We supply grounds-care contractors and hire fleets that mow road banks, dykes and solar parks.
They need a radio-controlled tracked slope mower, so that nobody has to walk or ride on the bank.

1. It mows a strip 900 mm wide. The operator sets the cutting height from the transmitter, at least from 30 to 130 mm.
2. It works up, down and across slopes of 45 degrees, turns on them, and stands still there with its power off.
3. It reaches 4 km/h on level ground. Its mean ground pressure is at most 10 kPa, to spare wet turf.
4. It fits a trailer bay 1,600 mm long, 1,550 mm wide and 800 mm high. Its dry mass is 230 kg at most, for light trailers.
5. It cuts heavy growth for 30 minutes without a stop. Once empty, it is back at work within ten minutes, far from any mains supply.
6. It obeys the transmitter at 150 m in line of sight. On a stop command or a lost signal the tracks hold and the cutter stops within 5 seconds.
7. It strikes stones without breaking its cutter, and keeps them from flying out. The tips of any rotating cutter run at 96 m/s at most.
8. No power circuit exceeds 60 V DC, so that ordinary mechanics may work on it.
9. It lives outdoors in rain, dust and wet grass.
10. Hire-fleet mechanics change wear parts with hand tools, and any bearings are standard trade sizes.
11. We expect to take 300 a year. It is a middle-priced machine: cost matters, but less than a breakdown on a bank.
12. The maker is a medium-sized metalworking firm with machining, sheet-metal, welding and assembly shops. It has regular suppliers for castings, forgings, mouldings, rubber, heat treatment, coating and electronics.

**Design reasoning**

## What a 45 degree bank asks

I estimate 264 kg dry, or 269 kg with fuel. The weight pulls down the slope with 269 × 9.81 × sin 45° = 1,866 N. A nine-tooth sprocket on a 72 mm pitch has a pitch radius of 103 mm, so a straight climb asks 1,866 × 0.103 / 2 = 96 N m a side. Turning there, with full friction under an 825 mm contact length, adds about 35 N m to the driving side.

The centre of gravity lies about 330 mm up, by estimate. The end road wheels stand 412 mm from the middle, so the machine tips endwise at about 51 degrees. That is too close: a rut of 825 × sin 6° = 86 mm under the lower end rolls it down the bank, so the wheelbase must grow before release, within the trailer bay's 1,600 mm. The rear wheels can't move out far alone, since the sprockets go on past their rims with 18 mm to spare. How the sprockets, gearmotors, bumper and hood move rearward with them, and the idlers forward, has to be worked out, as has the turning torque, which grows with the contact length. Sideways there is more room: the tracks' outer edges are 656 mm out.

## Four choices that set the layout

| Question | Chosen | Alternative | Why it loses |
|---|---|---|---|
| Energy | Petrol engine, generator, electric tracks | Battery only | 30 min at 18 kW is 9 kWh; refilling it in ten minutes takes 54 kW on a roadside, and swapping it means lifting about 60 kg (at 150 Wh/kg) |
| Engine's place | On the cutter deck | On the frame | The deck travels 125 mm; over a 298 mm belt run that skews a V-belt by 23° |
| Cutter | Two 457 mm rotors | One 900 mm rotor | It sweeps 900 mm fore and aft, where the staggered pair needs 607 |
| Track reducer | Worm, 30:1 | Planetary | It costs more, but runs cooler and must replace the worm after all |

An engine on the deck has its price: the lift carries about 100 kg, and the hood must clear the engine through the whole stroke.

## Tracks and their drives

Each 180 mm track runs on four double-rimmed wheels in a rigid channel. At walking pace I do without springs. The wheel rims straddle two rows of guide horns. An M16 screw pushes the front idler's fork forward, and backing it off lets the idler run back 38 mm for changing a track.

Each side has a 4.8 N m servo motor on the worm box: 4.8 × 30 × 0.75 = 108 N m rated, and 225 N m at the drive's current limit. A straight climb leaves 12 N m a side for the tracks' own drag; turns, at 131 N m and more, use the peak. At rated load the box turns about 380 W into heat (a quarter of 1.5 kW), so it needs pauses. The motor's 8 N m spring brake holds at least 8 × 30 = 240 N m at the sprocket.

The track pulls 183 mm out from the reducer's middle. To spare the reducer's own bearings that lever, the 25 mm shaft has a 6205 in a housing that reaches out towards the sprocket. At 225 N m the key in the sprocket hub bears 18,000 N / (39 × 3 mm) = 154 MPa.

The generator gives 80 A at 56 V, against 76 A for both drives at their rating. Four 12 V batteries in series take the 160 A peaks.

## Cutting 900 mm between the tracks

The rotors stand 443 mm apart across the machine and 150 mm apart along it. Their cuts overlap by 14 mm, yet the tip circles pass 11 mm apart. At 3,600 rpm the tips run at π × 0.457 × 60 = 86 m/s. They clear the deck's side walls by 10 mm.

Each blade swings on a shouldered bolt and folds back at a stone. Rubber flaps close both ends of the deck. A strip behind them leaves 58 mm free, which can swing 44 mm inward; the tips pass 51 mm away.

With the generator at full load (about 14 N m), 34 of the engine's 48 N m reach the cutter. An electromagnetic clutch with a brake drives and stops it. A sprung jockey keeps the belt tight as it beds in.

## Raising the deck level

Four bell cranks carry the deck. A cross-shaft joins the front pair and two tie rods work the rear pair, so one actuator lifts all corners together. It needs about 981 N × 240 / 183 = 1.3 kN and gives 3 kN. Its self-locking screw holds the height. A 100 mm stroke takes the cut from 150 to 25 mm.

## Materials and processes at 300 a year

Press tools and castings are hard to repay at this volume, so most pieces are cut from sheet, tube and bar.

| Pieces | Material | Process |
|---|---|---|
| Rails, track beams, struts, motor plates | S355, 2 to 5 mm | Saw or laser, brake, weld, powder coat |
| Deck plate; engine saddle | S235, 2 mm; S355, 2.5 mm | Laser, brake, weld |
| Hood, fenders, control box | Aluminium 5052, mostly 1.5 mm (hatch 2 mm) | Laser, brake, weld |
| Road wheels | S235, 2 mm halves on turned hubs | Spin, weld, zinc plate |
| Sprockets | S355, 8 mm | Laser, weld to a turned hub |
| Drive shafts, spindles | 42CrMo4 | Turn, mill keyways, grind journals |
| Bearing housings | Aluminium 6061 | Turn from bar |
| Blades | C45, 4 mm | Laser, bend, harden, grind |
| Flaps | EPDM, 4 mm | Cut flat, curve on assembly |

Laser and brake ask for flat blanks with straight bends. Bearing seats in welded hubs are finished after welding. The hood is aluminium because steel of equal thickness weighs 2.9 times as much.

Engine, generator, clutch, motors, reducers, tracks, actuator, belts, bearings and the electronics other than the control board are bought.

## Cables, fuel and stopping

The control box sits under the hood's rear slope. Ten glands in its front wall take the cables. Those that reach it from the nose and the lift actuator run tied along the rails. Those for engine, clutch and generator cross to the deck in free loops, as does the fuel hose.

The tank's sump has 45 degree sides and its outlet at the foot, so about 0.3 L stays unused on the steepest bank.

The receiver has one aerial behind the hood's side window and one below the hood. A stop command or a lost signal opens the contactor, drops the brakes, releases the clutch and earths the ignition.

## Assembly and service

1. Weld and coat frame, deck and hood.
2. Fit wheels, gearmotors and sprockets; lay the tracks on with the idlers run back.
3. Build up the deck, blades and lift cranks last, and hang it from below.
4. Fit control box, batteries, tank and cables.
5. Fit the hood.

Four M6 screws and the lamp plug free the hood. One bolt frees each blade.

## Check against the brief

| Need | Verdict |
|---|---|
| 900 mm strip; 30 to 130 mm cut | Met on a straight run: 900 mm; 25 to 150 mm |
| 45° slopes | **Missed** for endwise tipping, where about 6° in hand is too little; torque and braking suffice by calculation; tipping on the longer wheelbase, grip, reducer heat and engine oil supply to be tested; the engine as specified has no tilt rating, so one released for 45° must be ordered |
| 4 km/h | Met: 117 rpm × 648 mm = 4.5 km/h |
| 10 kPa | Met over the tracks' full width, once the lugs have sunk into the turf: 2,639 N / (2 × 0.825 × 0.18 m²) = 8.9 kPa; higher on firm ground |
| Trailer bay | Met: 1,424 × 1,377 × 698 mm; the longer wheelbase may add 176 mm at most |
| 230 kg dry | **Missed:** about 264 kg |
| 30 min; ten-minute refill | **Missed** on long steep climbs, where the worm boxes need pauses; otherwise to be tested; 5.7 L should last 40 min at 18 kW and 0.35 kg/kWh |
| 150 m radio; 5 s stop | To be tested |
| Stones; 96 m/s | Tip speed met at 86 m/s; stone strikes and stone throw to be tested |
| 60 V | The generator gives 56 V; the rise when the tracks brake downhill is to be tested, and the drives' braking resistors must be set to cut in below 60 V |
| Rain and dust | To be tested |
| Hand tools, standard bearings | Standard sizes met; blades and flaps come off with hand tools, but **missed** for the pressed-in bearings, which need a press; wheels and rollers must be stocked with bearings fitted, and shaft housings with bearings and shaft, at a higher price |
| Middle price | Not costed; the parts list, with planetary boxes, must be priced before release |

The model doesn't yet have the changes that I call for here: it still has the short wheelbase, the worm boxes, the engine without a tilt rating and the full mass of about 264 kg.

The weak spots are my own trade-offs:

- The mass is 15% over. Engine, generator and batteries together cost more than a lighter frame could save. Can your trailers carry that, and the few kilos of longer track? If not, at least 34 kg and the longer track's weight must come out of engine, batteries and frame together before release, and a smaller engine mows heavy growth more slowly.
- The worm boxes give rated torque only for short climbs. Planetary ones must replace them before release, since a breakdown on a bank costs more; their fit, the higher peak torque on the sprocket's key and the stronger braking current downhill have to be worked out.
- A stiffener under the deck should keep the left spindle's bounce at 70 Hz, against 60 Hz running speed. That margin is thin and must be measured.
- The road wheels rely on their bearings' own rubber seals. If these let wet grit through on trial, the hubs must get outer lip seals.
- The tracks run outside the cut, so about 240 mm stays standing along a wall.
- The two cuts overlap by only 14 mm. If the machine slips sideways by more than about 6 degrees, to the wrong side, a narrow strip stays standing between them. The slip across a 45 degree bank has to be measured; if it is greater, the deck needs larger rotors, staggered further.

design.py (build123d, millimetres) builds the pieces and their assembly, and ends with product, the parts list, where each made piece names the folder of its shop programs. Its other words: bodies: what moves as one, the first standing still; joins: how the copies of a body hold; joints: a tree, each at 0 in the pose drawn; stops: copies that meet at the end of a range; loops: pins that close a linkage; couples: gears, screws, belts and cables; rolls: how it runs on the floor; springs: their two ends; cables: drawn only; order: each copy with the way it comes from, and how far; show: about six seconds of the product at work; along: threaded on before the wire is fixed; yearly: how many are made in a year; spec: the ratings, loads, sizes and flows of such a product; drives: what moves each axis; tolerances: datums, sizes and fits that matter, by piece. Part 1 of 5:

FILE: design.py
"""Radio-controlled tracked slope mower, 900 mm cut. x runs to the rear, z up; the left side is -y."""

from functools import cache
from math import acos, atan2, cos, degrees, hypot, pi, radians, sin, sqrt, tan

from build123d import *


LEFT, RIGHT = -1, 1
SIDES = {"left": LEFT, "right": RIGHT}
EDGE_BREAK = 0.3  # on the cut edges of large sheet that a hand meets

# Tracks
TRACK_Y, TRACK_W, TRACK_PITCH, TRACK_LINKS = 566, 180, 72, 41
BAND_T, BAND_SET, LUG_H, HORN_H = 12, 1.5, 18, 26  # BAND_SET: how far the wheels press into the rubber
BAND_EDGE, BAND_TAPER, TREAD_GROOVE, TREAD_GROOVE_YS = 6, 22, 2, range(26, 63, 9)
HORN_FOOT, HORN_TIP = (9, 31), (14, 29)  # y of both flanks; the road wheels leave the tips 3 of play, and the deck stands 14 from the band
WHEEL_D, WHEEL_W, WHEEL_WAIST, WHEEL_T, WHEEL_BEND = 140, 132, 84, 2, 5
WHEEL_Z, WHEEL_PITCH = LUG_H + BAND_T + WHEEL_D / 2, 275
WHEEL_XS = [(k - 1.5) * WHEEL_PITCH for k in range(4)]
HUB_D, HUB_L, AXLE_D, ROLLER_AXLE_D, WHEEL_BEARING = 40, 76, 17, 20, "6003"
ROLLER_THREAD, AXLE_THREAD, SHAFT_THREAD = 17, 19, 25  # depths of the tapped ends
IDLER_X, IDLER_Z, IDLER_D, IDLER_T, IDLER_TRAVEL = -574, 241, 156, 4, 38
SPROCKET_X, SPROCKET_Z, SPROCKET_ROOT, SPROCKET_TIP, SPROCKET_T = 572, 234, 198, 240, 8
SPROCKET_TEETH, SPROCKET_PHASE, SPROCKET_SEAT = 9, 10, 38
CORD_DEPTH = TRACK_PITCH * SPROCKET_TEETH / (2 * pi) - SPROCKET_ROOT / 2  # the cords run on the pitch circle; round all wheels they measure 41 x 72
ROLLER_X, ROLLER_Z, ROLLER_D, ROLLER_W, ROLLER_GAP, ROLLER_PLAY = -10, 281, 100, 36, 76, 0.2

# Track beams and tensioners
BEAM_W, BEAM_T, BEAM_TOP, BEAM_LOW, BEAM_HALF, BEAM_TOE = 160, 2.5, 195, 72, 432, 466
BEAM_IN = TRACK_Y - BEAM_W / 2
SCALLOP_R, SCALLOP_TOP = 120, 107
FORK_W, FORK_T, FORK_L, FORK_NOSE, FORK_DROP, BRIDGE_T = 96, 4, 104, 27, 60, 6
STEM, STEM_L, STEM_CAP_T = (60, 40, 2), 200, 4  # wall and inner end
SLEEVE_T, SLEEVE_L, SLEEVE_CAP_T, STEM_PLAY = 2.5, 220, 6, 1.5  # the play takes the tube's tolerance and both coats
SLEEVE = (STEM[0] + STEM_PLAY, STEM[1] + STEM_PLAY)  # inside
SLEEVE_X, SLEEVE_Z = -BEAM_HALF, BEAM_TOP + SLEEVE[1] / 2
ROLLER_POST, ROLLER_POST_H = (60, 60, 2), ROLLER_Z - ROLLER_AXLE_D / 2 - BEAM_TOP
ROLLER_POST_HOLE, ROLLER_POST_HOLE_Z = 25, 30

# Chassis
RAIL, RAIL_Y, RAIL_Z, RAIL_X = (30, 50, 2), 433, 380, (-590, 590)
RAIL_IN, RAIL_OUT, FRAME_TOP = RAIL_Y - RAIL[0] / 2, RAIL_Y + RAIL[0] / 2, RAIL_Z + RAIL[1] / 2
MEMBER_X, MEMBER_VENT = 435, 5  # front face of the cross member between the rails
FRONT_TOP, KNEE_PLATE = FRAME_TOP + RAIL[1], (70, 88, 3)  # the front member lies on the rails, behind the nose
LUG = (32, 40, 4)
STRUT_X, STRUT_W, STRUT_T, STRUT_FOOT, STRUT_TOE = -422, 44, 2.5, 125, 14
PLATE_T, PLATE_X, PLATE_LOW, TIE_T = 5, 280, 125, 4  # motor plates
BULKHEAD, BEAM_RIB = (68, 3), (18, 3)  # depth and thickness, inside the track beams
STAYS, STAY_T, STAY_NOTCH = [(-385, RAIL_OUT), (400, RAIL_OUT + PLATE_T)], 4, 10  # x and y of the fender stays' roots
POST, POST_H = (80, 60, 3), 95  # it stands inboard of the guide horns and below the slack top run
BUMPER_T, BUMPER_X, BUMPER_LIP = 1.5, 660, 592
ARCH = [(272, -5), (222, 56), (180, 80)]  # half of the bumper's raised centre: y, and the way up from its lower edge

# Hood: sizes of its inner face
SKIN_T, HATCH_T, BRACKET_T = 1.5, 2, 2.5
HOOD_Y, HOOD_LOW, CREASE_Z, RIDGE_X, RIDGE_Z = 463, 378, 603, 45, 696
ROOF_SLOPE, SHOULDER_SLOPE, BEVEL_SLOPE, NOSE_SWEEP = 7, 42, 46, 35
NOSE_X, NOSE_Y, NOSE_LOW = -699, 302, 411
TAIL_X, KNEE_Z, TAIL_LOW = 635, 510, 309
TAIL_SLOTS, TAIL_SLOT_PITCH, TAIL_SLOT, TAIL_SLOT_Z = 20, 41.5, (126, 10), 416
TAIL_SCREW_Y, TAIL_SCREW_Z, TAIL_EYE_Y = 365, 323, 442
WINDOW_X, WINDOW_W, WINDOW_Z, WINDOW_H, MESH_Z, MESH_H = 512, 100, 535, 60, 448, 80
MESH_T, MESH_LAP, MESH_HOLE, MESH_PITCH = 1, 10, 3, 5
HATCH_AT, HATCH_L, HATCH_W, HATCH_GAP = 78, 378, 600, 1.5  # HATCH_AT: down the roof from the ridge
VENT_FIELD, VENT_W, VENT_PITCH = (265, 490), 12, 39
NOSE_VENTS, NOSE_VENT_AT = 10, 500
HINGE_Y, HINGE_L, HINGE_R, LATCH_AT = 110, 80, 5, 422
CONTROL_AT, CONTROL_YS, CONTROL_HOLE, METER_Y, METER_HOLE = 75, [84 + 77 * k for k in range(4)], 34, -38, (60, 30)
FENDER_X, FENDER_Y, FENDER_TOP = 6, 687, 398
FENDER_END = [(657, 0), (691, -20), (705, -47)]  # folds of each end, from the middle of the top
LAMP_Z, LAMP_H, LAMP_LENS_H, LAMP_END_Y, LAMP_CAP, LAMP_LEAD_Y = 500, 54, 38, 410, 5, 280

# Track drives
REDUCER_HALF, HOLLOW_HALF, REDUCER_SPIGOT, REDUCER_PCD, WORM_OFFSET, REDUCER_FLANGE, RATIO = 53, 56, 80, 95, 63, 95, 30  # NMRV 063
MOTOR_W, MOTOR_PCD, MOTOR_L, BRAKE_L = 110, 130, 170, 75  # 110 servo frame
SHAFT_D, SHAFT_COLLAR, HOUSING_D, HOUSING_L, HOUSING_FLANGE = 25, 31, 64, 79, (115, 12)
KEY_W, KEY_H, KEY_L, KEYWAY_SHAFT, KEYWAY_HUB = 8, 7, 50, 4, 3.3  # DIN 6885 for a 25 shaft
HOUSING_START = RAIL_OUT - HOUSING_FLANGE[1]  # the flange lies between reducer and motor plate
REDUCER_Y, HOUSING_END = HOUSING_START - REDUCER_HALF, HOUSING_START + HOUSING_L
SPROCKET_HUB_L, HUB_RELIEF = TRACK_Y + SPROCKET_T / 2 - HOUSING_END, (33, 3)  # diameter and width of the recess amid its bore

# Deck, drawn at its highest cut
CUT_HIGH, SWATH = 150, 900  # the actuator's stroke lowers the cut to 25
DECK_X, DECK_TOP, DECK_T, DECK_IN, DECK_HALF, DECK_DEPTH = -125, 262, 2, 460, 428, 117
BOW_R, SKIRT_T, SKIRT_H, SLIT_ROOT, STRIP_T, STRIP_H = 676, 4, 118, 40, 1.5, 36
BOW_H = 60  # it backs the flaps: their free 58 reaches 44 inward at the blades' height, and the tips run 51 away
BOW_CENTRE = BOW_R + SKIRT_T + STRIP_T - DECK_HALF
BOW_ANGLE, SKIRT_ANGLE, FLAPS, FLAP_ANGLE, SKIRT_BOLT_DROP = 42.5, 41.5, 14, 5.85, 21
BOLT_ANGLES = [(k - (FLAPS - 1) / 2) * FLAP_ANGLE for k in range(FLAPS)]
SADDLE_X, SADDLE_W, SADDLE_H, SADDLE_T = (-300, 270), 280, 58, 2.5
SADDLE_WINDOW_X, SADDLE_WINDOW, BELT_WINDOW_H = -72, (144, 230), 33
CHEEK_T, CHEEK_H, RIB_XS, RIB_T = 4, 26, {LEFT: (-297, 25), RIGHT: (-297, -180)}, 3
RIB_ROOT, EAR_RIB_ROOT = SADDLE_H - 2 * SADDLE_T, SADDLE_H - SADDLE_T  # the ribs reach the saddle's bend, where its top sheet backs them
GUARD_X, GUARD_W, GUARD_T, GUARD_SLOTS, GUARD_SLOT_PITCH = -380, 332, 1.2, 25, 12
GUARD = [(-72, 2), (-72, 62), (-36, 104), (52, 104)]  # section, from the silencer's foot
GUARD_SCREW_Y, GUARD_SCREW_Z, SILENCER_Z, SILENCER_D = 115, 54, 52, 92
PIPE_D, TAIL_PIPE_Y, TAIL_PIPE_L, TAIL_PIPE_TURN, ARRESTER = 30, -205, 125, 60, (40, 50)  # it ends at the deck's edge, and blows between nose and track

# Cutter
ENGINE_X, ENGINE_BOLTS, CRANK_D, CRANK_OUT = 150, 254, 25.4, 85  # SAE J609 mount
ENGINE_Z, EXHAUST = DECK_TOP + SADDLE_H, (-245, 125, 85)
GENERATOR_X, GENERATOR_BOLTS, GENERATOR_PULLEY, CRANK_PULLEY, GENERATOR_BELT_Z = -228, 100, 80, 110, 303
ROTOR_D, STAGGER = 457, 150
SPINDLES = [(DECK_X + s * STAGGER / 2, s * (SWATH - ROTOR_D) / 2) for s in (LEFT, RIGHT)]  # staggered, so that the cuts overlap
SPINDLE_BOX, SPINDLE_BOX_Z, SPINDLE_FLANGE, SPINDLE_PCD, BEARING_FLOAT = 64, (-57, 18), (110, 14), 88, 1
DOUBLER_D, DOUBLER_T, HUB_KEY_L = 180, 3, 20
STIFFENER_L, STIFFENER_H, STIFFENER_TOE, STIFFENER_TAPER, STIFFENER_NOTCH = 330, 20, 6, 20, 80  # the notch lies on the doubler's rim
SPINDLE_Z = DECK_TOP - DECK_T - DOUBLER_T
SPINDLE_LOW, SPINDLE_HIGH = (SPINDLE_Z + z for z in SPINDLE_BOX_Z)
PULLEY_D, PULLEY_L, BELT_Z, BELT_B, BELT_A = 130, 26, 280, (17, 11), (13, 8)  # B and A section belts
JOCKEY_PIVOT, JOCKEY_ARM_L, JOCKEY_ARM_T, JOCKEY_ARM_Z, JOCKEY_D, JOCKEY_RELEASE = (25, -110), 110, 5, 296, 90, 7
JOCKEY = (JOCKEY_PIVOT[0] - JOCKEY_ARM_L, JOCKEY_PIVOT[1])
JOCKEY_PIN, JOCKEY_HUB_L = (16, 62), 52
SPRING_WIRE, SPRING_D, SPRING_COILS, SPRING_FREE = 3.5, 26, 28, 138  # it pulls 340 N, which keeps 250 N in the belt's slack strand
SPRING_R, SPRING_TAB, SPRING_Z, SPRING_END_Y = 80, (30, 26), 336, 130  # the tab's width, and its way from the arm's middle
CLUTCH_D, CLUTCH_HOLE, CLUTCH_ARM, PEG = 150, 180, 105, (16, 28, 4)
BLADE_HUB_SCREWS, BAR, BLADE_T, BLADE_DROP, BLADE_PIVOT = 60, (310, 50, 6), 4, 12, 135
BLADE_SHOULDER, BLADE_BOLT_HEAD, BLADE_BOLT_L = (20, 4.5), (32, 5), 22
BAR_TOP = CUT_HIGH + BLADE_DROP + BLADE_SHOULDER[1] + BAR[2]
BLADE_HUB_L = SPINDLE_LOW - BAR_TOP
COVER, COVER_XS, COVER_Y, COVER_SCREW_PITCH = (287, 155, 54), {LEFT: -135, RIGHT: -21}, SADDLE_W / 2 + 1, 240  # inside of the belt covers
CLUTCH_COVER_X, CLUTCH_COVER_W, CLUTCH_COVER_DEPTH, COVER_LIP, COVER_T = (28, 262), 160, 44, 24, 1.5

# Deck lift: two parallelograms of bell cranks and tie rods
LIFT_XS, LINK_L, LINK_RISE, ARM_LEAN, TIE_R, RAM_R, RAM_L = (-490, -110), 240, 8, 15, 90, 190, 350
CRANK_Y, CRANK_T, CRANK_SEAT, PIVOT_SLEEVE = 400, 8, 32, 25
SIDE_PLAY, BUSH_FLANGE = 1.2, 1  # the play, each way at every pivot, takes the widths of three weldments
CHEEK_Y = CRANK_Y - CRANK_T / 2 - BUSH_FLANGE - SIDE_PLAY - CHEEK_T / 2
LIFT_TUBE, LIFT_TUBE_R = (38, 2.5), 48  # the cross shaft joins the front cranks above their pivots, behind the nose
LUG_T, RAM_SPACER, RAM_SPACER_Z = 4, (60, 30, 2), RAIL_Z
PIN_D, CLEVIS_W, CLEVIS_L, LINK_EYE, EYE_CHAMFER, CRANK_HUB_SPIGOT, PIVOT_SHOULDER = 10, 20, 60, 18, 0.5, 18, 50

# Electrics and tank
BOX_X, BOX_HALF, BOX_TOP, BOX_T, BOX_INSET, BOX_LIP = (440, 624), 425, 590, 1.5, 14, 25
BOX_SCREWS = [(x, y) for x, half in ((MEMBER_X + RAIL[0] + LUG[0] / 2, 200), (608, 380)) for y in (-half, half)]
BOX_MID, LID_SCREW_YS, GLAND_Z = 540, (-220, 220), 490
GLAND_YS = [s * (253 + 32 * k) for s in (LEFT, RIGHT) for k in range(5)]
BOARD, BOARD_T, BOARD_CORNER, BOARD_HOLES, STANDOFF_H = (100, 160), 1.6, 3, (90, 150), 10
FLOOR_UNITS = {"Servo drive": ((-300, 300), (84, 130)), "Relay block": ((150,), (84, 0)), "Contactor": ((-130,), (70, 0))}  # y of each, screw pitches
SOCKETS = {"supply": (-32, 64), "relays": (6, 71), "lift": (32, 71), "fan": (-24, -71), "contactor": (-8, -71), "ready": (8, -71), "fault": (24, -71),
           "right drive": (39, 20), "left drive": (39, -8), "start": (39, -30), "receiver": (-38, -12)}  # on the control board
FAN_Z, FAN_HOLES, BREAKER_X = 450, 71.5, 490
RECEIVER, SIDE_AERIAL, FLOOR_AERIAL = (585, -185), (545, 515), (BOX_MID, -190)  # x and y; x and z; x and y
BATTERY, BATTERY_X, BATTERY_YS = (150, 87, 110), RAIL_X[0] + RAIL[0] / 2, (-187, -87, 87, 187)  # the 48 V string; the starter battery stands in its middle
TERMINAL, FUSE_AT, FUSE_PITCH, FUSE_H = (55, 30, 8), 34, 24, 26
TRAY, TRAY_T, CLAMP_SCREW_Y, CLAMP_TUBE, PAD_T, PAD_SET = (153, 464, 25), 1.5, 137, (12, 2), 5, 3.3  # PAD_SET: the foam as squeezed
LID_HALF, SEAL_W, SEAL_T, SEAL_SET, GASKET_T, GASKET_SET = BOX_HALF + 6, 12, 6, 4, 1, 0.8
CABLE_TIE_XS, MAIN_CABLE = (-457, -268, -40, 105), 9
TANK, TANK_X, TANK_SCREWS, TANK_BRACKET_W = (100, 320, 195), 380, (60, 340), 64  # the tank's part above its brackets
SUMP_W, SUMP_FLOOR, SUMP_DEPTH = 250, 40, 115  # its sides stand at 45 degrees, so the outlet stays wet on any bank that the tracks hold
HOOD_BRACKET_Y, HOOD_BRACKET_W = 400, 40

# Standard parts
CAP_HEADS = {3: (5.5, 3, 2.5), 4: (7, 4, 3), 5: (8.5, 5, 4), 6: (10, 6, 5), 8: (13, 8, 6), 10: (16, 10, 8)}  # ISO 4762: head, height, key
BUTTON_HEADS = {4: (7.6, 2.2, 2.5), 5: (9.5, 2.75, 3), 6: (10.5, 3.3, 4), 8: (14, 4.4, 5), 10: (17.5, 5.5, 6)}  # ISO 7380
BUTTON_FLANGES = {10: (21.9, 2)}  # ISO 7380-2: diameter, thickness
HEX_HEADS = {6: (10, 4), 10: (16, 6.4), 11.11: (16, 7), 12: (18, 7.5), 16: (24, 10)}  # ISO 4017, 7/16 UNF: across flats, height
LOCK_NUTS = {4: (7, 3.2, 5), 6: (10, 5.2, 7), 10: (16, 8.4, 11.4)}  # ISO 10511: across flats, hexagon, height
CLINCH_NUTS = {5: (8.7, 2, 6.4), 6: (11, 4, 8.7)}  # body, height, shank
BEARINGS = {"6002": (15, 32, 9, 20.4), "6003": (17, 35, 10, 22.8), "6205": (25, 52, 15, 33.6)}  # bore, outside, width, inner ring
SEAT_FIT = 0.02  # N7: how much smaller a metal seat is than the bearing's outer ring; nylon takes twice that
SEAT_SLIDE = 0.015  # H7: how much larger a seat is in which the ring may slide
CLEAR = {3: 3.4, 4: 4.5, 5: 5.5, 6: 6.6, 8: 9, 10: 11, 12: 13.5, 16: 17.5}
TAP_DRILL = {6: 5, 8: 6.8, 10: 8.5, 12: 10.2}
PITCH = {3: 0.5, 4: 0.7, 5: 0.8, 6: 1, 8: 1.25, 10: 1.5, 11.11: 1.27, 12: 1.75, 16: 2}

X, Y, Z = Vector(1, 0, 0), Vector(0, 1, 0), Vector(0, 0, 1)
CUT = Mode.SUBTRACT
ON_FACE = (Align.CENTER, Align.CENTER, Align.MIN)


# ---------------------------------------------------------------- features


def polar(radius, angle):
    return radius * cos(radians(angle)), radius * sin(radians(angle))


def grid(dx, dy):
    """The corners of a hole pattern; a pitch of 0 leaves a pair."""
    return sorted({(i * dx / 2 + 0.0, j * dy / 2 + 0.0) for i in (-1, 1) for j in (-1, 1)})


def square(pcd):
    """Four holes on a circle, at 45 degrees."""
    return grid(pcd / sqrt(2), pcd / sqrt(2))


def mirrored(half):
    """A turned outline from its half above z = 0."""
    return [*half, *((r, -z) for r, z in reversed(half))]


def lathe(*outline):
    """The half section (r, z) of a round piece."""
    return Face(Wire.make_polygon([(r, 0, z) for r, z in outline]))


def rod(d, start, end, mode=Mode.ADD):
    way = Vector(end) - Vector(start)
    add(Solid.make_cylinder(d / 2, way.length, Plane(origin=start, z_dir=way)), mode=mode)


def block(xs, ys, zs, radius=0, mode=Mode.ADD):
    """A box between limits, with its upright edges rounded."""
    solid = Solid.make_box(xs[1] - xs[0], ys[1] - ys[0], zs[1] - zs[0], Plane((xs[0], ys[0], zs[0])))
    add(solid.fillet(radius, solid.edges().filter_by(Axis.Z)) if radius else solid, mode=mode)


def drill(d, spots, plane=Plane.XY, depth=20):
    """Holes at spots on a plane, reaching depth to both sides of it."""
    add([Solid.make_cylinder(d / 2, 2 * depth, Plane(origin=plane.from_local_coords((u, v, -depth)), z_dir=plane.z_dir)) for u, v in spots], mode=CUT)


def tap_depths(d, depth):
    """Core diameter and drilled depth of a blind thread."""
    return TAP_DRILL[d], depth + 3 * PITCH[d]


def tapped_end(d, depth, z, way):
    """A blind thread on the axis, from the face at z; way is +1 upward or -1 downward."""
    core, drilled = tap_depths(d, depth)
    outline = [(0, 0), (d / 2, 0), (d / 2, depth), (core / 2, depth), (core / 2, drilled), (0, drilled + core / 2 / tan(radians(70)))]
    revolve(lathe(*((r, z + way * h) for r, h in outline)), Axis.Z, mode=CUT)


def shaft_keyway(middle, length, d=SHAFT_D, width=KEY_W, depth=KEYWAY_SHAFT):
    with BuildSketch(Plane.YZ.offset(d / 2 - depth)) as slot:
        with Locations((0, middle)):
            SlotOverall(length, width, rotation=90)
    extrude(slot.sketch, amount=depth + 1, mode=CUT)


def keyed_bore(z0, z1, d=SHAFT_D, width=KEY_W, depth=KEYWAY_HUB):
    rod(d, (0, 0, z0), (0, 0, z1), CUT)
    block((0, d / 2 + depth), (-width / 2, width / 2), (z0, z1), mode=CUT)


def folded(facets, t, r=None, edge_break=0):
    """Sheet of thickness t on the outer side of flat facets (corners anticlockwise), bent to inside radius r along each edge that two share; the free edges may be broken."""
    r = r or t
    facets = [[Vector(p) for p in facet] for facet in facets]
    normals = [sum((a.cross(b) for a, b in zip(f, f[1:] + f[:1])), Vector()).normalized() for f in facets]
    edges = {(i, k): (f[k], f[(k + 1) % len(f)]) for i, f in enumerate(facets) for k in range(len(f))}
    mates = {e: m for e, (a, b) in edges.items() for m, (c, d) in edges.items() if a == d and b == c}

    def inset(edge, end, setback):
        """How far a bend stops short of a corner: a relief where two bends meet, or the run of a slanted edge."""
        (i, k), here, there = edge, edges[edge][end], edges[edge][1 - end]
        beside = (i, (k + 2 * end - 1) % len(facets[i]))
        if beside in mates:
            return r + t / 2
        along, away = (there - here).normalized(), edges[beside][end] - here
        return max(0, setback * away.dot(along) / away.cross(along).length)

    tangents, solids = {}, []
    for edge, mate in mates.items():
        (a, b), normal, other = edges[edge], normals[edge[0]], normals[mate[0]]
        along, angle = (b - a).normalized(), normal.get_angle(other)
        convex = normal.cross(other).dot(along) > 0
        radius = r if convex else r + t
        setback = radius * tan(radians(angle / 2))
        inward = normal.cross(along) * setback
        p = a + inward + along * max(inset(edge, 0, setback), inset(mate, 1, setback))
        q = b + inward - along * max(inset(edge, 1, setback), inset(mate, 0, setback))
        tangents[edge] = [p, q]
        if edge < mate:
            section = Face(Wire.make_polygon([p, q, q + normal * t, p + normal * t]))
            solids.append(Solid.revolve(section, angle, Axis(p + normal * (-radius if convex else radius), normal.cross(other))))
    for i, facet in enumerate(facets):
        corners = [p for k in range(len(facet)) for p in tangents.get((i, k), [] if (i, (k - 1) % len(facet)) in tangents else [facet[k]])]
        flat = Solid.extrude(Face(Wire.make_polygon(corners)), normals[i] * t)
        if edge_break:
            roots = [(p + q) / 2 for (owner, _), (p, q) in tangents.items() if owner == i]
            free = [e for e in flat.edges() if e.length > 2 * t and all((e @ 0.5 - root).length > 2 * t for root in roots)]
            flat = flat.chamfer(edge_break, None, free)
        solids.append(flat)
    return solids[0].fuse(*solids[1:]).clean() if len(solids) > 1 else solids[0]


def cut_edges(sheet):
    """The edges in which a sheet's two sides end."""
    faces_of = {}
    for face in sheet.faces():
        for edge in face.edges():
            faces_of.setdefault(edge, []).append(face)
    sides = list(sheet.faces().sort_by(SortBy.AREA)[-2:])
    for face in sides:
        for edge in face.edges():
            sides += [f for f in faces_of[edge] if f not in sides and f.normal_at(edge @ 0.5).dot(face.normal_at(edge @ 0.5)) > 0.9999]
    return [edge for edge, faces in faces_of.items() if len(faces) == 2 and (faces[0] in sides) != (faces[1] in sides)]


def hole_rims(sheet):
    return [edge for face in sheet.faces() for wire in face.inner_wires() for edge in wire.edges()]


def break_edges(edges, size):
    """A size of 0 leaves them as the laser cuts them."""
    if size:
        chamfer(edges, size)


def run(line, start, end):
    """The facets of a folded section: the line's points, carried from start to end."""
    line = [Vector(p) for p in line]
    return [[a + start, b + start, b + end, a + end] for a, b in zip(line, line[1:])]


def across(section, half):
    """The facets of a section (x, z) that runs across the machine; the sheet lies on its left."""
    return run([(x, 0, z) for x, z in section], Y * -half, Y * half)


def flange(a, b, rise, gap=0):
    """A facet that stands on another's edge a-b, with its sides drawn in by gap."""
    a, b = Vector(a), Vector(b)
    along = (b - a).normalized() * gap
    return [b, a, a + rise + along, b + rise - along]


def wrap(wheels):
    """The way of a belt anticlockwise round wheels (x, y, r); r is negative where its back runs on the wheel.
    For each wheel: centre, radius, and the angles at which the belt meets and leaves it."""
    normals = [atan2(b[1] - a[1], b[0] - a[0]) - acos((a[2] - b[2]) / hypot(b[0] - a[0], b[1] - a[1])) for a, b in zip(wheels, wheels[1:] + wheels[:1])]
    way = []
    for k, (x, y, r) in enumerate(wheels):
        turn = (normals[k] - normals[k - 1]) % (2 * pi)
        way.append((Vector(x, y), r, degrees(normals[k - 1]), degrees(normals[k - 1] + turn - (2 * pi if r < 0 else 0))))
    return way


def band(wheels, section):
    """A closed belt of a section (outward, z) round wheels."""
    way, solids = wrap(wheels), []
    for (centre, r, meets, leaves), (onward, r_next, _, _) in zip(way, way[1:] + way[:1]):
        faces = [Face(Wire.make_polygon([centre + Vector(*polar(r + out, angle), z) for out, z in section])) for angle in (meets, leaves)]
        solids.append(Solid.revolve(faces[0], abs(leaves - meets), Axis(centre, Z * r)))
        solids.append(Solid.extrude(faces[1], onward - centre + Vector(*polar(r_next - r, leaves))))
    return solids[0].fuse(*solids[1:]).clean()


def vee(belt, sink=0):
    """A 38 degree V section (outward, z) with its back at 0; a groove sinks deeper than its belt."""
    width, depth = belt[0], belt[1] + sink
    foot = width / 2 - depth * tan(radians(19))
    return [(0, -width / 2), (0, width / 2), (-depth, foot), (-depth, -foot)]


def vee_groove(d, belt, z):
    revolve(lathe(*((d / 2 + out, z + up) for out, up in vee(belt, 3))), Axis.Z, mode=CUT)


def box_tube(section, length):
    """A length of rectangular tube along z, from 0."""
    width, height, wall = section
    with BuildPart() as tube:
        with BuildSketch():
            RectangleRounded(width, height, 2 * wall)
            RectangleRounded(width - 2 * wall, height - 2 * wall, wall, mode=CUT)
        extrude(amount=length)
    return tube.part


def ring(outside, bore, length):
    with BuildPart() as tube:
        with BuildSketch():
            Circle(outside / 2)
            Circle(bore / 2, mode=CUT)
        extrude(amount=length)
    return tube.part


def plate(length, width, t, corner=2):
    """A rectangular plate on z = 0."""
    with BuildPart() as flat:
        with BuildSketch():
            RectangleRounded(length, width, corner)
        extrude(amount=t)
    return flat.part


def hexagon(flats, z0, z1, mode=Mode.ADD):
    with BuildSketch(Plane.XY.offset(z0)) as section:
        RegularPolygon(flats / 2, 6, major_radius=False)
    extrude(section.sketch, amount=z1 - z0, mode=mode)


def tangent_outline(*circles):
    """The outline of a lever: its round ends (x, y, r), anticlockwise, joined by tangents."""
    way, edges = wrap(list(circles)), []
    for (centre, r, meets, leaves), (onward, r_next, _, _) in zip(way, way[1:] + way[:1]):
        edges.append(Edge.make_three_point_arc(*(centre + Vector(*polar(r, angle)) for angle in (meets, (meets + leaves) / 2, leaves))))
        edges.append(Edge.make_line(centre + Vector(*polar(r, leaves)), onward + Vector(*polar(r_next, leaves))))
    return Face(Wire(edges))


# ---------------------------------------------------------------- hood


def roof_z(x):
    return RIDGE_Z - abs(x - RIDGE_X) * tan(radians(ROOF_SLOPE))


def bevel_x(z):
    return TAIL_X - (z - KNEE_Z) / tan(radians(BEVEL_SLOPE))


def shoulder_y(z):
    return HOOD_Y - (z - CREASE_Z) / tan(radians(SHOULDER_SLOPE))


def nose_x(y):
    return NOSE_X + (y - NOSE_Y) * tan(radians(NOSE_SWEEP))


def roof_corner(x_of_z):
    """Where roof and shoulder meet a third facet."""
    z = CREASE_Z
    for _ in range(30):
        z = roof_z(x_of_z(z))
    return x_of_z(z), shoulder_y(z), z


def on(side, *points):
    return [(x, side * y, z) for x, y, z in points]


def slope(x, z, angle):
    """A plane through (x, z) that falls to the rear at an angle; its own x runs down the slope."""
    return Plane(origin=(x, 0, z), x_dir=(cos(radians(angle)), 0, -sin(radians(angle))), z_dir=(sin(radians(angle)), 0, cos(radians(angle))))


# Corners of the hood's right half
RIDGE = (RIDGE_X, shoulder_y(RIDGE_Z), RIDGE_Z)
BROW, TEMPLE = roof_corner(bevel_x), roof_corner(lambda z: nose_x(shoulder_y(z)))
NOSE_TOP, NOSE_FOOT = (NOSE_X, NOSE_Y, roof_z(NOSE_X)), (NOSE_X, NOSE_Y, NOSE_LOW)
CREASE_FRONT, CREASE_REAR = (nose_x(HOOD_Y), HOOD_Y, CREASE_Z), (bevel_x(CREASE_Z), HOOD_Y, CREASE_Z)
HEM_FRONT, HEM_REAR = (nose_x(HOOD_Y), HOOD_Y, HOOD_LOW), (TAIL_X, HOOD_Y, HOOD_LOW)
KNEE, TAIL_FOOT = (TAIL_X, HOOD_Y, KNEE_Z), (TAIL_X, HOOD_Y, TAIL_LOW)
FRONT_ROOF, REAR_ROOF, BEVEL = slope(RIDGE_X, RIDGE_Z, -ROOF_SLOPE), slope(RIDGE_X, RIDGE_Z, ROOF_SLOPE), slope(TAIL_X, KNEE_Z, BEVEL_SLOPE)
HATCH_END = HATCH_AT + HATCH_L


@cache
def make_hood_top(edge_break=EDGE_BREAK):
    """Both roof slopes, the control bevel and the tail panel, in one sheet."""
    halves = [[NOSE_TOP, TEMPLE, RIDGE], [RIDGE, BROW], [BROW, CREASE_REAR, KNEE], [KNEE, TAIL_FOOT]]
    with BuildPart() as top:
        add(folded([on(LEFT, *half) + on(RIGHT, *half[::-1]) for half in halves], SKIN_T, edge_break=edge_break))
        with BuildSketch(REAR_ROOF):
            with Locations((HATCH_AT + HATCH_L / 2, 0)):
                RectangleRounded(HATCH_L + 2 * HATCH_GAP, HATCH_W + 2 * HATCH_GAP, 10 + HATCH_GAP)
        with BuildSketch(FRONT_ROOF):
            with Locations((-NOSE_VENT_AT, 0)), GridLocations(0, VENT_PITCH, 1, NOSE_VENTS):
                SlotOverall(100, VENT_W, rotation=-45)
        with BuildSketch(BEVEL):
            with Locations(*((-CONTROL_AT, y) for y in CONTROL_YS)):
                Circle(CONTROL_HOLE / 2)
            with Locations((-CONTROL_AT, METER_Y)):
                RectangleRounded(METER_HOLE[1], METER_HOLE[0], 2)
        with BuildSketch(Plane.YZ.offset(TAIL_X)):
            with Locations((0, TAIL_SLOT_Z)), GridLocations(TAIL_SLOT_PITCH, 0, TAIL_SLOTS, 1):
                SlotOverall(*TAIL_SLOT, rotation=90)
            with Locations((0, TAIL_SCREW_Z + 2)), GridLocations(TAIL_EYE_Y, 0, 3, 1):
                SlotOverall(20, 8, rotation=90)
            with Locations((0, TAIL_SCREW_Z)), GridLocations(2 * TAIL_SCREW_Y, 0, 2, 1):
                Circle(4)
        extrude(amount=2 * SKIN_T, both=True, mode=CUT)
        break_edges(hole_rims(top), edge_break)
    return top.part


def hood_side(side, windows, edge_break):
    facets = [[HEM_FRONT, HEM_REAR, KNEE, CREASE_REAR, CREASE_FRONT], [CREASE_FRONT, CREASE_REAR, BROW, RIDGE, TEMPLE]]
    with BuildPart() as wall:
        add(folded([on(side, *facet)[::-side] for facet in facets], SKIN_T, edge_break=edge_break))
        with BuildSketch(Plane.XZ.offset(-side * HOOD_Y)):
            for z, height in windows:
                with Locations((WINDOW_X, z)):
                    RectangleRounded(WINDOW_W, height, 8)
            with Locations(*((x, FENDER_TOP + SKIN_T / 2) for x, _ in STAYS)):  # notches for the fender stays
                Rectangle(STAY_NOTCH, 2 * (FENDER_TOP - HOOD_LOW), align=(Align.CENTER, Align.MAX))
        extrude(amount=2 * SKIN_T, both=True, mode=CUT)
        break_edges(hole_rims(wall), edge_break)
    return wall.part


@cache
def make_hood_side_left(edge_break=EDGE_BREAK):
    """The open window gives a hand the main breaker."""
    return hood_side(LEFT, [(MESH_Z, MESH_H), (WINDOW_Z, WINDOW_H)], edge_break)


@cache
def make_hood_side_right(edge_break=EDGE_BREAK):
    return hood_side(RIGHT, [(MESH_Z, MESH_H)], edge_break)


@cache
def make_hood_nose(edge_break=EDGE_BREAK):
    cheek = [NOSE_FOOT, NOSE_TOP, TEMPLE, CREASE_FRONT, HEM_FRONT]
    with BuildPart() as nose:
        add(folded([on(LEFT, NOSE_FOOT, NOSE_TOP) + on(RIGHT, NOSE_TOP, NOSE_FOOT), on(RIGHT, *cheek), on(LEFT, *cheek[::-1])], SKIN_T, edge_break=edge_break))
        drill(12, [(LAMP_LEAD_Y, LAMP_Z)], Plane.YZ.offset(NOSE_X))  # for the light bar's lead
        break_edges(hole_rims(nose), edge_break)
    return nose.part


FENDER_W = FENDER_Y - HOOD_Y - SKIN_T


@cache
def make_fender(edge_break=EDGE_BREAK):
    """y = 0 is the edge on the hood. The skirt's corners are welded and dressed."""
    section = [(-x, z) for x, z in FENDER_END[::-1]] + FENDER_END
    reach = [FENDER_W - (0.4 if z else 0) for x, z in section]
    top = [[(x0, 0, z0), (x1, 0, z1), (x1, y1, z1), (x0, y0, z0)] for (x0, z0), (x1, z1), y0, y1 in zip(section, section[1:], reach, reach[1:])]
    with BuildPart() as fender:
        add(folded([*top, [(x, FENDER_W, z) for x, z in section]], SKIN_T, edge_break=edge_break))
    return fender.part


@cache
def make_side_mesh():
    rows, columns = round(MESH_H / MESH_PITCH), round(WINDOW_W / MESH_PITCH)
    with BuildPart() as mesh:
        with BuildSketch():
            RectangleRounded(WINDOW_W + 2 * MESH_LAP, MESH_H + 2 * MESH_LAP, 4)
            with GridLocations(MESH_PITCH, MESH_PITCH, columns, rows):
                Circle(MESH_HOLE / 2, mode=CUT)
        extrude(amount=MESH_T)
    return mesh.part


@cache
def make_hatch(edge_break=EDGE_BREAK):
    """x = 0 is the hinged edge. The slots feed the engine's fan."""
    length, width = VENT_FIELD
    middle, count = HATCH_L / 2 - 6, int((length + width) / VENT_PITCH) - 1
    with BuildPart() as hatch:
        with BuildSketch():
            with Locations((HATCH_L / 2, 0)):
                RectangleRounded(HATCH_L, HATCH_W, 10)
            for k in range(count):
                y = (k - (count - 1) / 2) * VENT_PITCH
                first, last = max(-length / 2, y - width / 2), min(length / 2, y + width / 2)
                with Locations((middle + (first + last) / 2, y - (first + last) / 2)):
                    SlotOverall((last - first) * sqrt(2), VENT_W, rotation=-45, mode=CUT)
            with Locations((LATCH_AT - HATCH_AT, 0)):
                Circle(8.2, mode=CUT)
        extrude(amount=HATCH_T)
        break_edges(cut_edges(hatch), edge_break)
    return hatch.part


@cache
def make_hatch_ledge():
    """An angle under the roof, on each side of the latch."""
    with BuildPart() as ledge:
        add(folded(across([(12, 0), (-12, 0), (-12, -18)], 100), BRACKET_T))
    return ledge.part


HOOD_BRACKET_SCREW = (RAIL_X[0] - LUG[0] / 2 - nose_x(HOOD_BRACKET_Y)) / cos(radians(NOSE_SWEEP))  # over the middle of its lug


@cache
def make_hood_bracket():
    """An angle inside the nose's cheek."""
    with BuildPart() as bracket:
        add(folded(across([(0, 35), (0, 0), (42, 0)], HOOD_BRACKET_W / 2), BRACKET_T))
        drill(CLINCH_NUTS[6][2], [(HOOD_BRACKET_SCREW, 0)])
    return bracket.part


def hinge_leaf(way, knuckles, sheet):
    foot = sheet - SKIN_T - HINGE_R
    block(sorted((way * (HINGE_R + 0.5), way * 26)), (-HINGE_L / 2, HINGE_L / 2), (foot, foot + 2))
    for y0, y1 in knuckles:
        rod(2 * HINGE_R - 1.2, (0, y0, 0), (0, y1, 0))
        block(sorted((way, way * 10)), (y0, y1), (foot, foot + 2))


@cache
def make_hinge_leaf():
    with BuildPart() as leaf:
        hinge_leaf(-1, [(-HINGE_L / 2, -15.2), (15.2, HINGE_L / 2)], SKIN_T)
        rod(5, (0, -20, 0), (0, 20, 0))
    return leaf.part


@cache
def make_hinge_flap():
    with BuildPart() as flap:
        hinge_leaf(1, [(-15, 15)], HATCH_T)
        rod(5.05, (0, -20, 0), (0, 20, 0), CUT)
    return flap.part


@cache
def make_latch_barrel():
    """z = 0 is the hatch's underside."""
    with BuildPart() as barrel:
        revolve(lathe((4.05, -8), (8, -8), (8, HATCH_T), (12, HATCH_T), (11, 4), (4.05, 4)), Axis.Z)
    return barrel.part


@cache
def make_latch_handle():
    with BuildPart() as handle:
        rod(8, (0, 0, -8.1), (0, 0, 4.1))
        block((-22, 42), (-8, 8), (4.1, 10), 7)
        block((-2.8, 2.8), (-2.8, 2.8), (-11, -8.1))
        drill(4, [(0, 0)], Plane.XY.offset(-11), 10)
    return handle.part


@cache
def make_latch_cam():
    with BuildPart() as cam:
        block((-7, 44), (-7, 7), (-11.1, -8.1), 3)
        block((30, 44), (-7, 7), (-8.1, 0))
        chamfer(cam.faces().sort_by(Axis.Z)[-1].edges().filter_by(Axis.X), 2.5, 4)  # lead-in under the roof
        block((-2.85, 2.85), (-2.85, 2.85), (-12, -8), mode=CUT)
    return cam.part


def along_nose(stand_off, height, short=0):
    """Facets that follow the nose, stand_off outside its inner face, and end short of the light bar's ends."""
    sweep = radians(NOSE_SWEEP)
    end_y = LAMP_END_Y - short * cos(sweep)
    corner = (NOSE_X - stand_off, NOSE_Y + stand_off * tan(sweep / 2), 0)
    end = (nose_x(end_y) - stand_off * cos(sweep), end_y + stand_off * sin(sweep), 0)
    return run(on(RIGHT, end, corner) + on(LEFT, corner, end), Z * (-height / 2), Z * (height / 2))


@cache
def make_light_bar():
    with BuildPart() as bar:
        add(folded(along_nose(SKIN_T, LAMP_H), 6, 2 * SKIN_T))
        for side in SIDES.values():  # end caps
            with Locations(Pos(nose_x(LAMP_END_Y), side * LAMP_END_Y) * Rot(0, 0, -side * NOSE_SWEEP) * Pos(-SKIN_T - 6, -side * LAMP_CAP / 2)):
                Box(6, LAMP_CAP, LAMP_LENS_H + 6, align=(Align.MAX, Align.CENTER, Align.CENTER))
        rod(11.5, (NOSE_X - SKIN_T, LAMP_LEAD_Y, 0), (NOSE_X + 8, LAMP_LEAD_Y, 0))  # grommet of its lead
    return bar.part


@cache
def make_light_diffuser():
    with BuildPart() as diffuser:
        add(folded(along_nose(SKIN_T + 6, LAMP_LENS_H, LAMP_CAP), 5, 2 * SKIN_T + 6))
    return diffuser.part


# ---------------------------------------------------------------- chassis

RAIL_L = RAIL_X[1] - RAIL_X[0]
BUMPER = [(BUMPER_LIP, FRAME_TOP), (TAIL_X, FRAME_TOP), (TAIL_X, 305), (BUMPER_X, 281), (BUMPER_X, 240), (642, 155)]  # outer face
PIVOT = polar(LINK_L, LINK_RISE)
RAM_EYE = Vector(LIFT_XS[0], -CRANK_Y, RAIL_Z) + Vector(-sin(radians(ARM_LEAN)), 0, cos(radians(ARM_LEAN))) * RAM_R
RAM_FOOT, RAM_FORK = RAM_EYE + X * RAM_L, 2 * (RAIL_IN - CRANK_Y)


@cache
def make_rail():
    with BuildPart() as rail:
        add(box_tube(RAIL, RAIL_L))
        drill(PIVOT_SLEEVE, [(0, x - RAIL_X[0]) for x in LIFT_XS], Plane.YZ)
    return rail.part


def bush_sleeve(length):
    """For a 16 x 18 bush in each end."""
    outside, half = PIVOT_SLEEVE / 2 - 0.1, length / 2
    with BuildPart() as sleeve:
        revolve(lathe((9, half - 0.5), (9.5, half), *mirrored([(outside - 0.5, half), (outside, half - 0.5)]), (9.5, -half), (9, 0.5 - half)), Axis.Z)
    return sleeve.part


@cache
def make_pivot_sleeve():
    return bush_sleeve(RAIL[0])


@cache
def make_cross_member():
    """As deep as the rails, so that its walls meet theirs; the hole vents it for welding."""
    with BuildPart() as member:
        add(box_tube(RAIL, 2 * RAIL_IN))
        drill(MEMBER_VENT, [(0, RAIL_IN)], Plane.XZ.offset(RAIL[1] / 2), 5)
    return member.part


@cache
def make_front_member():
    return box_tube(RAIL, 2 * RAIL_OUT)


@cache
def make_knee_plate():
    """Caps a rail and braces the front member on it; the origin is its outer lower corner."""
    width, height, t = KNEE_PLATE
    with BuildPart() as knee:
        with BuildSketch() as outline:
            Polygon((0, 0), (RAIL[0], 0), (width, RAIL[1]), (width, height), (0, height), align=None)
            fillet(outline.vertices(), t)
        extrude(amount=t / 2, both=True)
    return knee.part


@cache
def make_track_beam(edge_break=EDGE_BREAK):
    """A channel with scalloped flanks; z = 0 is the line of the axles."""
    top, low, half = BEAM_TOP - WHEEL_Z, BEAM_LOW - WHEEL_Z, BEAM_W / 2
    with BuildPart() as beam:
        add(folded(run([(0, -half, low), (0, -half, top), (0, half, top), (0, half, low)], X * -BEAM_TOE, X * BEAM_TOE), BEAM_T))
        with BuildSketch(Plane.XZ) as flank:
            shoulder = top - 3 * BEAM_T
            Polygon((-BEAM_TOE, low), (BEAM_TOE, low), (BEAM_HALF, shoulder), (BEAM_HALF, top + 1), (-BEAM_HALF, top + 1), (-BEAM_HALF, shoulder), align=None)
            with Locations((0, SCALLOP_TOP - SCALLOP_R - WHEEL_Z)), GridLocations(WHEEL_PITCH, 0, 3, 1):
                Circle(SCALLOP_R, mode=CUT)
            toes = flank.vertices().group_by(Axis.Y)[0].sort_by(Axis.X)
            fillet(toes[1:-1], 40)
            fillet(flank.vertices().filter_by(lambda v: abs(v.X) > BEAM_TOE - 1), 10)
        extrude(amount=BEAM_W, both=True, mode=Mode.INTERSECT)
        drill(CLEAR[10], [(x, 0) for x in WHEEL_XS], Plane.XZ, BEAM_W)
        break_edges(cut_edges(beam), edge_break)
    return beam.part


@cache
def make_beam_bulkhead():
    """Closes the channel under the post."""
    return plate(BEAM_W - 2 * BEAM_T, *BULKHEAD, 4)


@cache
def make_beam_rib():
    """Carries the mouth of the tension sleeve."""
    return plate(BEAM_W - 2 * BEAM_T, *BEAM_RIB, 4)


@cache
def make_fender_stay():
    """x = 0 is its root, y = 0 the fender's underside; it bears a hand's 200 N at its tip."""
    with BuildPart() as stay:
        with BuildSketch() as outline:
            Polygon((0, 0), (0, -36), (30, -20), (200, -6), (200, 0), align=None)
            fillet(outline.vertices().group_by(Axis.X)[-1], 2.5)
        extrude(amount=STAY_T / 2, both=True)
    return stay.part


STRUT_H, STRUT_REACH = RAIL_Z - RAIL[1] / 2 - STRUT_FOOT, BEAM_IN - RAIL_IN
STRUT_KNEE = STRUT_H * (1 - (STRUT_REACH - RAIL[0]) / (STRUT_REACH - STRUT_TOE))  # where its legs leave the beam's flank
STRUT_EDGE = Vector(0, RAIL[0] - STRUT_REACH, STRUT_H - STRUT_KNEE)


@cache
def make_strut():
    """A channel that leans in from the beam's flank to the rail; y = 0 is the rail's inner face."""
    back = [(STRUT_REACH - STRUT_TOE, 0), (0, STRUT_H)]
    leg = [*back, (RAIL[0], STRUT_H), (STRUT_REACH, STRUT_KNEE), (STRUT_REACH, 0)]
    half = STRUT_W / 2
    with BuildPart() as strut:
        add(folded([[(half, *back[0]), (-half, *back[0]), (-half, *back[1]), (half, *back[1])], [(half, y, z) for y, z in leg], [(-half, y, z) for y, z in leg[::-1]]], STRUT_T))
        block((-STRUT_W, STRUT_W), (-10, STRUT_REACH + 10), (STRUT_H, STRUT_H + 10), mode=CUT)
    return strut.part


@cache
def make_strut_web():
    """Closes the strut to a box, which bears a skid turn on two corners at 135 MPa."""
    return plate(STRUT_W - 2 * STRUT_T, round(STRUT_EDGE.length) - 1, STRUT_T, 1)


@cache
def make_motor_plate(edge_break=EDGE_BREAK):
    """The origin is the sprocket's axis; the rear edge closes the bumper's end."""
    outline = [(PLATE_X, PLATE_LOW), (PLATE_X + POST[0], PLATE_LOW), (440, BUMPER[-1][1]), *BUMPER[:1:-1], (TAIL_X - 1, FRAME_TOP - 8), (PLATE_X, FRAME_TOP - 8)]
    with BuildPart() as side:
        with BuildSketch():
            Polygon(*((min(x, TAIL_X - 1 if z > 300 else x) - SPROCKET_X, z - SPROCKET_Z) for x, z in outline), align=None)
            Circle(HOUSING_D / 2 + 0.25, mode=CUT)
            with Locations(*square(REDUCER_PCD)):
                Circle(CLEAR[8] / 2, mode=CUT)
        extrude(amount=PLATE_T / 2, both=True)
        break_edges(cut_edges(side), edge_break)
    return side.part


@cache
def make_beam_post():
    return box_tube(POST, POST_H)


@cache
def make_beam_tie():
    return plate(POST[0], BEAM_IN - RAIL_OUT - PLATE_T, TIE_T)


@cache
def make_bumper(edge_break=EDGE_BREAK):
    """Rear cross member and bumper in one; its low ends guard the reducers."""
    with BuildPart() as bumper:
        add(folded(across(BUMPER[::-1], RAIL_OUT), BUMPER_T))
        (x0, z0), (x1, z1) = BUMPER[-1], BUMPER[-2]
        with BuildSketch(Plane((x0, 0, z0), x_dir=Y, z_dir=(z1 - z0, 0, x0 - x1))) as arch:
            Polygon(*ARCH, *((-y, up) for y, up in ARCH[::-1]), align=None)
            fillet(arch.vertices().filter_by(lambda v: v.Y > 0), 40)
        extrude(amount=2 * BUMPER_T, both=True, mode=CUT)
        drill(CLINCH_NUTS[6][2], BOX_SCREWS[2:], Plane.XY.offset(FRAME_TOP), 5)
        drill(CLINCH_NUTS[6][2], [(y, TAIL_SCREW_Z) for y in (-TAIL_SCREW_Y, TAIL_SCREW_Y)], Plane.YZ.offset(TAIL_X), 5)
        break_edges(cut_edges(bumper), edge_break)
    return bumper.part


@cache
def make_tension_sleeve():
    """A channel, legs down on the beam, in which the fork's stem slides; the origin lies on the stem's axis."""
    y, z = SLEEVE[0] / 2, SLEEVE[1] / 2
    with BuildPart() as sleeve:
        add(folded(run([(0, -y, -z), (0, -y, z), (0, y, z), (0, y, -z)], X * SLEEVE_L, Vector()), SLEEVE_T))
    return sleeve.part


@cache
def make_sleeve_cap():
    with BuildPart() as cap:
        block((-SLEEVE[0] / 2 - 1.5, SLEEVE[0] / 2 + 1.5), (-SLEEVE[1] / 2, SLEEVE[1] / 2 + 1.5), (0, SLEEVE_CAP_T), 4)
        drill(CLEAR[16], [(0, 0)])
    return cap.part


@cache
def make_roller_post():
    with BuildPart() as post:
        add(box_tube(ROLLER_POST, ROLLER_POST_H))
        drill(ROLLER_POST_HOLE, [(0, ROLLER_POST_HOLE_Z)], Plane.YZ, ROLLER_POST[0])
    return post.part


@cache
def make_roller_axle():
    seat, shoulder, end = BEARINGS["6002"][0] / 2, ROLLER_GAP / 2, ROLLER_GAP / 2 + ROLLER_W + ROLLER_PLAY
    with BuildPart() as axle:
        revolve(lathe(*mirrored([(0, end), (seat - 0.5, end), (seat, end - 0.5), (seat, shoulder), (ROLLER_AXLE_D / 2 - 0.5, shoulder), (ROLLER_AXLE_D / 2, shoulder - 0.5)])), Axis.Z)
        for way in (1, -1):
            tapped_end(6, ROLLER_THREAD, way * end, -way)
    return axle.part

@cache
def make_ram_lug():
    """Two of these fork the actuator's eye; the origin is its pin. The large hole vents the spacer."""
    foot = RAIL_Z - 21 - RAM_FOOT.Z
    with BuildPart() as lug:
        with BuildSketch():
            add(tangent_outline((0, 0, 16), (-32, foot + 6, 6), (32, foot + 6, 6)))
            Circle(PIN_D / 2 + 0.1, mode=CUT)
            with Locations((0, RAM_SPACER_Z - RAM_FOOT.Z)):
                Circle(8, mode=CUT)
        extrude(amount=LUG_T / 2, both=True)
    return lug.part


@cache
def make_ram_spacer():
    return box_tube(RAM_SPACER, RAM_FORK - 2 * LUG_T)


@cache
def make_frame_lug():
    """For the hood's front screws, the jockey's spring and, with a clinch nut, the control box's screws."""
    with BuildPart() as lug:
        add(plate(*LUG))
        drill(CLINCH_NUTS[6][2], [(0, 0)])
    return lug.part


@cache
def make_battery_tray():
    length, width, height = TRAY
    floor = [(-length / 2, -width / 2, 0), (-length / 2, width / 2, 0), (length / 2, width / 2, 0), (length / 2, -width / 2, 0)]
    with BuildPart() as tray:
        add(folded([floor, *(flange(a, b, Z * height, 1.5 * TRAY_T) for a, b in zip(floor, floor[1:] + floor[:1]))], TRAY_T))
        drill(CLINCH_NUTS[6][2], [(CLAMP_X - BATTERY_X, y) for y in (-CLAMP_SCREW_Y, CLAMP_SCREW_Y)])
    return tray.part


CLAMP_X = BATTERY_X - 25  # ahead of the front member, which the nuts must miss


@cache
def make_battery_clamp():
    with BuildPart() as clamp:
        add(folded(across([(-17, 16), (-17, 0), (17, 0), (17, 16)], TRAY[1] / 2 - 10), TRAY_T))
        drill(CLEAR[6], grid(0, 2 * CLAMP_SCREW_Y))
    return clamp.part


@cache
def make_clamp_spacer():
    """Parts the batteries, and sets how far the clamp squeezes its pad."""
    return ring(CLAMP_TUBE[0], CLAMP_TUBE[0] - 2 * CLAMP_TUBE[1], BATTERY[2] + PAD_SET)


@cache
def make_tank_bracket():
    """One under each shoulder of the tank; z = 0 is its top, x = 0 the tank's middle."""
    front, rear, half = -TANK[0] / 2, MEMBER_X - TANK_X, TANK_BRACKET_W / 2
    top = [(front, -half, 0), (front, half, 0), (rear, half, 0), (rear, -half, 0)]
    web = [(rear, half, 0), (front, half, 0), (front, half, -16), (rear, half, -38)]
    with BuildPart() as bracket:
        add(folded([top, web, on(LEFT, *web[::-1])], TRAY_T))
        drill(CLINCH_NUTS[6][2], grid(TANK_SCREWS[0], 0))
    return bracket.part


# ---------------------------------------------------------------- running gear

TRACK_WHEELS = [(SPROCKET_X, SPROCKET_Z, SPROCKET_ROOT / 2), (ROLLER_X, ROLLER_Z, ROLLER_D / 2), (IDLER_X, IDLER_Z, IDLER_D / 2),
                (WHEEL_XS[0], WHEEL_Z, WHEEL_D / 2), (WHEEL_XS[-1], WHEEL_Z, WHEEL_D / 2)]


def track_stations(phase):
    """A place on the band's inner face for each link, x along the track and z outward; phase 0 lies on a sprocket tooth."""
    way, legs = wrap(TRACK_WHEELS), []
    for (centre, r, meets, leaves), (onward, r_next, _, _) in zip(way, way[1:] + way[:1]):
        straight = onward - centre + Vector(*polar(r_next - r, leaves))
        legs += [(radians(leaves - meets) * (r + CORD_DEPTH), centre, r, meets, leaves - meets, Vector()), (straight.length, centre, r, leaves, 0, straight)]
    length, places = sum(leg[0] for leg in legs), []
    first = radians((SPROCKET_PHASE - way[0][2]) % 360) * (SPROCKET_ROOT / 2 + CORD_DEPTH)
    for k in range(TRACK_LINKS):
        s = (first + (k + phase) * length / TRACK_LINKS) % length
        for size, centre, r, start, turn, straight in legs:
            if 0 <= s < size:
                angle = start + turn * s / size
                places.append(Location(Plane(centre + Vector(*polar(r, angle)) + straight * (s / size), x_dir=Vector(*polar(1, angle + 90)), z_dir=Vector(*polar(1, angle)))))
            s -= size
    return places


def stud(foot, head):
    """A tapered block between two rectangles (length, y0, y1, z)."""
    return Solid.make_loft([Wire.make_polygon([(-a / 2, y0, z), (a / 2, y0, z), (a / 2, y1, z), (-a / 2, y1, z)]) for a, y0, y1, z in (foot, head)], ruled=True)


@cache
def make_track():
    """Staggered block tread outside, two rows of guide horns inside, a hole for the sprocket between each pair of core bars."""
    half, crown = TRACK_W / 2, BAND_T + LUG_H
    grooves = [corner for y in TREAD_GROOVE_YS for corner in ((BAND_T, y - 1.5), (BAND_T - TREAD_GROOVE, y), (BAND_T, y + 1.5))]
    with BuildPart() as track:
        add(band(TRACK_WHEELS, mirrored([*grooves, (BAND_T, half - BAND_TAPER), (BAND_EDGE, half), (-BAND_SET, half)])))
        studs = []
        for side, phase in ((1, 0.25), (-1, 0.75)):
            lug = stud((54, *sorted((side * 15, side * (half - 1))), BAND_EDGE - 2), (26, *sorted((side * 26, side * (half - 22))), crown))
            horn = stud((30, *sorted(side * y for y in HORN_FOOT), 4), (12, *sorted(side * y for y in HORN_TIP), -HORN_H))
            studs += [at * lug for at in track_stations(phase)] + [at * horn for at in track_stations(0.5)]
        add(studs)
        add([at * stud((34, -8, 8, -4), (34, -8, 8, BAND_T + 2)) for at in track_stations(0)], mode=CUT)
        block((IDLER_X, SPROCKET_X), (-LUG_H, 0), (-half, half), mode=CUT)  # the ground flattens the lugs that roll onto it
    return track.part


# Inside of a wheel half (r, z), from the web out to the rim
WHEEL_LINE = [(HUB_D / 2 + 0.1, WHEEL_T), (WHEEL_WAIST / 2 - WHEEL_T, WHEEL_T), (WHEEL_WAIST / 2 - WHEEL_T, 31.5), (WHEEL_D / 2 - WHEEL_T, 52), (WHEEL_D / 2 - WHEEL_T, WHEEL_W / 2)]


def wheel_line():
    with BuildLine(mode=Mode.PRIVATE) as line:
        FilletPolyline(*WHEEL_LINE, radius=WHEEL_BEND)
    return line.wire()


@cache
def make_wheel_half():
    """Two of these cups, web to web, make a double-rimmed road wheel."""
    with BuildPart() as half:
        with BuildSketch(Plane.XZ):
            with BuildLine():
                add(wheel_line())
                offset(amount=WHEEL_T, side=Side.RIGHT)
            make_face()
        revolve(axis=Axis.Z)
    return half.part


@cache
def make_wheel_hub():
    """Seats for two 6003 bearings, finished after welding."""
    _, outside, width, _ = BEARINGS[WHEEL_BEARING]
    seat, bore, end = (outside - SEAT_FIT) / 2, outside / 2 - 1.5, HUB_L / 2
    with BuildPart() as hub:
        revolve(lathe(*mirrored([(bore, end - width), (seat, end - width), (seat, end - 0.5), (seat + 0.5, end), (HUB_D / 2 - 0.5, end), (HUB_D / 2, end - 0.5)])), Axis.Z)
    return hub.part


def axle(length):
    r, end = AXLE_D / 2, length / 2
    with BuildPart() as bar:
        revolve(lathe(*mirrored([(0, end), (r - 0.8, end), (r, end - 0.8)])), Axis.Z)
        for way in (1, -1):
            tapped_end(10, AXLE_THREAD, way * end, -way)
    return bar.part


WHEEL_AXLE_L, IDLER_AXLE_L = BEAM_W - 2 * BEAM_T, FORK_W - 2 * FORK_T
SPACER_TUBE = (22, 2)
WHEEL_SPACER_L, IDLER_SPACER_L = ((length - HUB_L) / 2 - 0.2 for length in (WHEEL_AXLE_L, IDLER_AXLE_L))


@cache
def make_wheel_axle():
    return axle(WHEEL_AXLE_L)


@cache
def make_idler_axle():
    return axle(IDLER_AXLE_L)


@cache
def make_wheel_spacer():
    return ring(SPACER_TUBE[0], SPACER_TUBE[0] - 2 * SPACER_TUBE[1], WHEEL_SPACER_L)


@cache
def make_hub_spacer():
    """Between the inner rings of a hub's two bearings."""
    return ring(SPACER_TUBE[0], SPACER_TUBE[0] - 2 * SPACER_TUBE[1], HUB_L - 2 * BEARINGS[WHEEL_BEARING][2])


@cache
def make_idler_spacer():
    return ring(SPACER_TUBE[0], SPACER_TUBE[0] - 2 * SPACER_TUBE[1], IDLER_SPACER_L)


@cache
def make_idler_disc():
    with BuildPart() as disc:
        with BuildSketch():
            Circle(IDLER_D / 2)
            Circle(HUB_D / 2 + 0.1, mode=CUT)
            with PolarLocations(0, 3, start_angle=10):
                SlotArc(Edge.make_circle(53, start_angle=0, end_angle=68), 22, mode=CUT)
        extrude(amount=IDLER_T)
    return disc.part


@cache
def make_fork_cheek():
    """The origin is the idler's axis."""
    with BuildPart() as cheek:
        with BuildSketch():
            add(tangent_outline((0, 0, FORK_NOSE), (66, 20 - FORK_DROP, 20), (FORK_L - 4, 4 - FORK_DROP, 4), (FORK_L - 4, FORK_NOSE - 4, 4)))
            Circle(CLEAR[10] / 2, mode=CUT)
            with Locations((41, -10)):
                RectangleRounded(28, 38, 11, mode=CUT)
        extrude(amount=FORK_T / 2, both=True)
    return cheek.part


@cache
def make_fork_bridge():
    return plate(FORK_W - 2 * FORK_T, FORK_NOSE + FORK_DROP - 8, BRIDGE_T)


@cache
def make_fork_stem():
    return box_tube(STEM, STEM_L)


@cache
def make_stem_cap():
    """Takes the tension screw's tip; the small hole vents the stem."""
    with BuildPart() as cap:
        add(plate(STEM[0] - 2, STEM[1] - 2, STEM_CAP_T, 4))
        drill(6, [(19, 0)])
    return cap.part
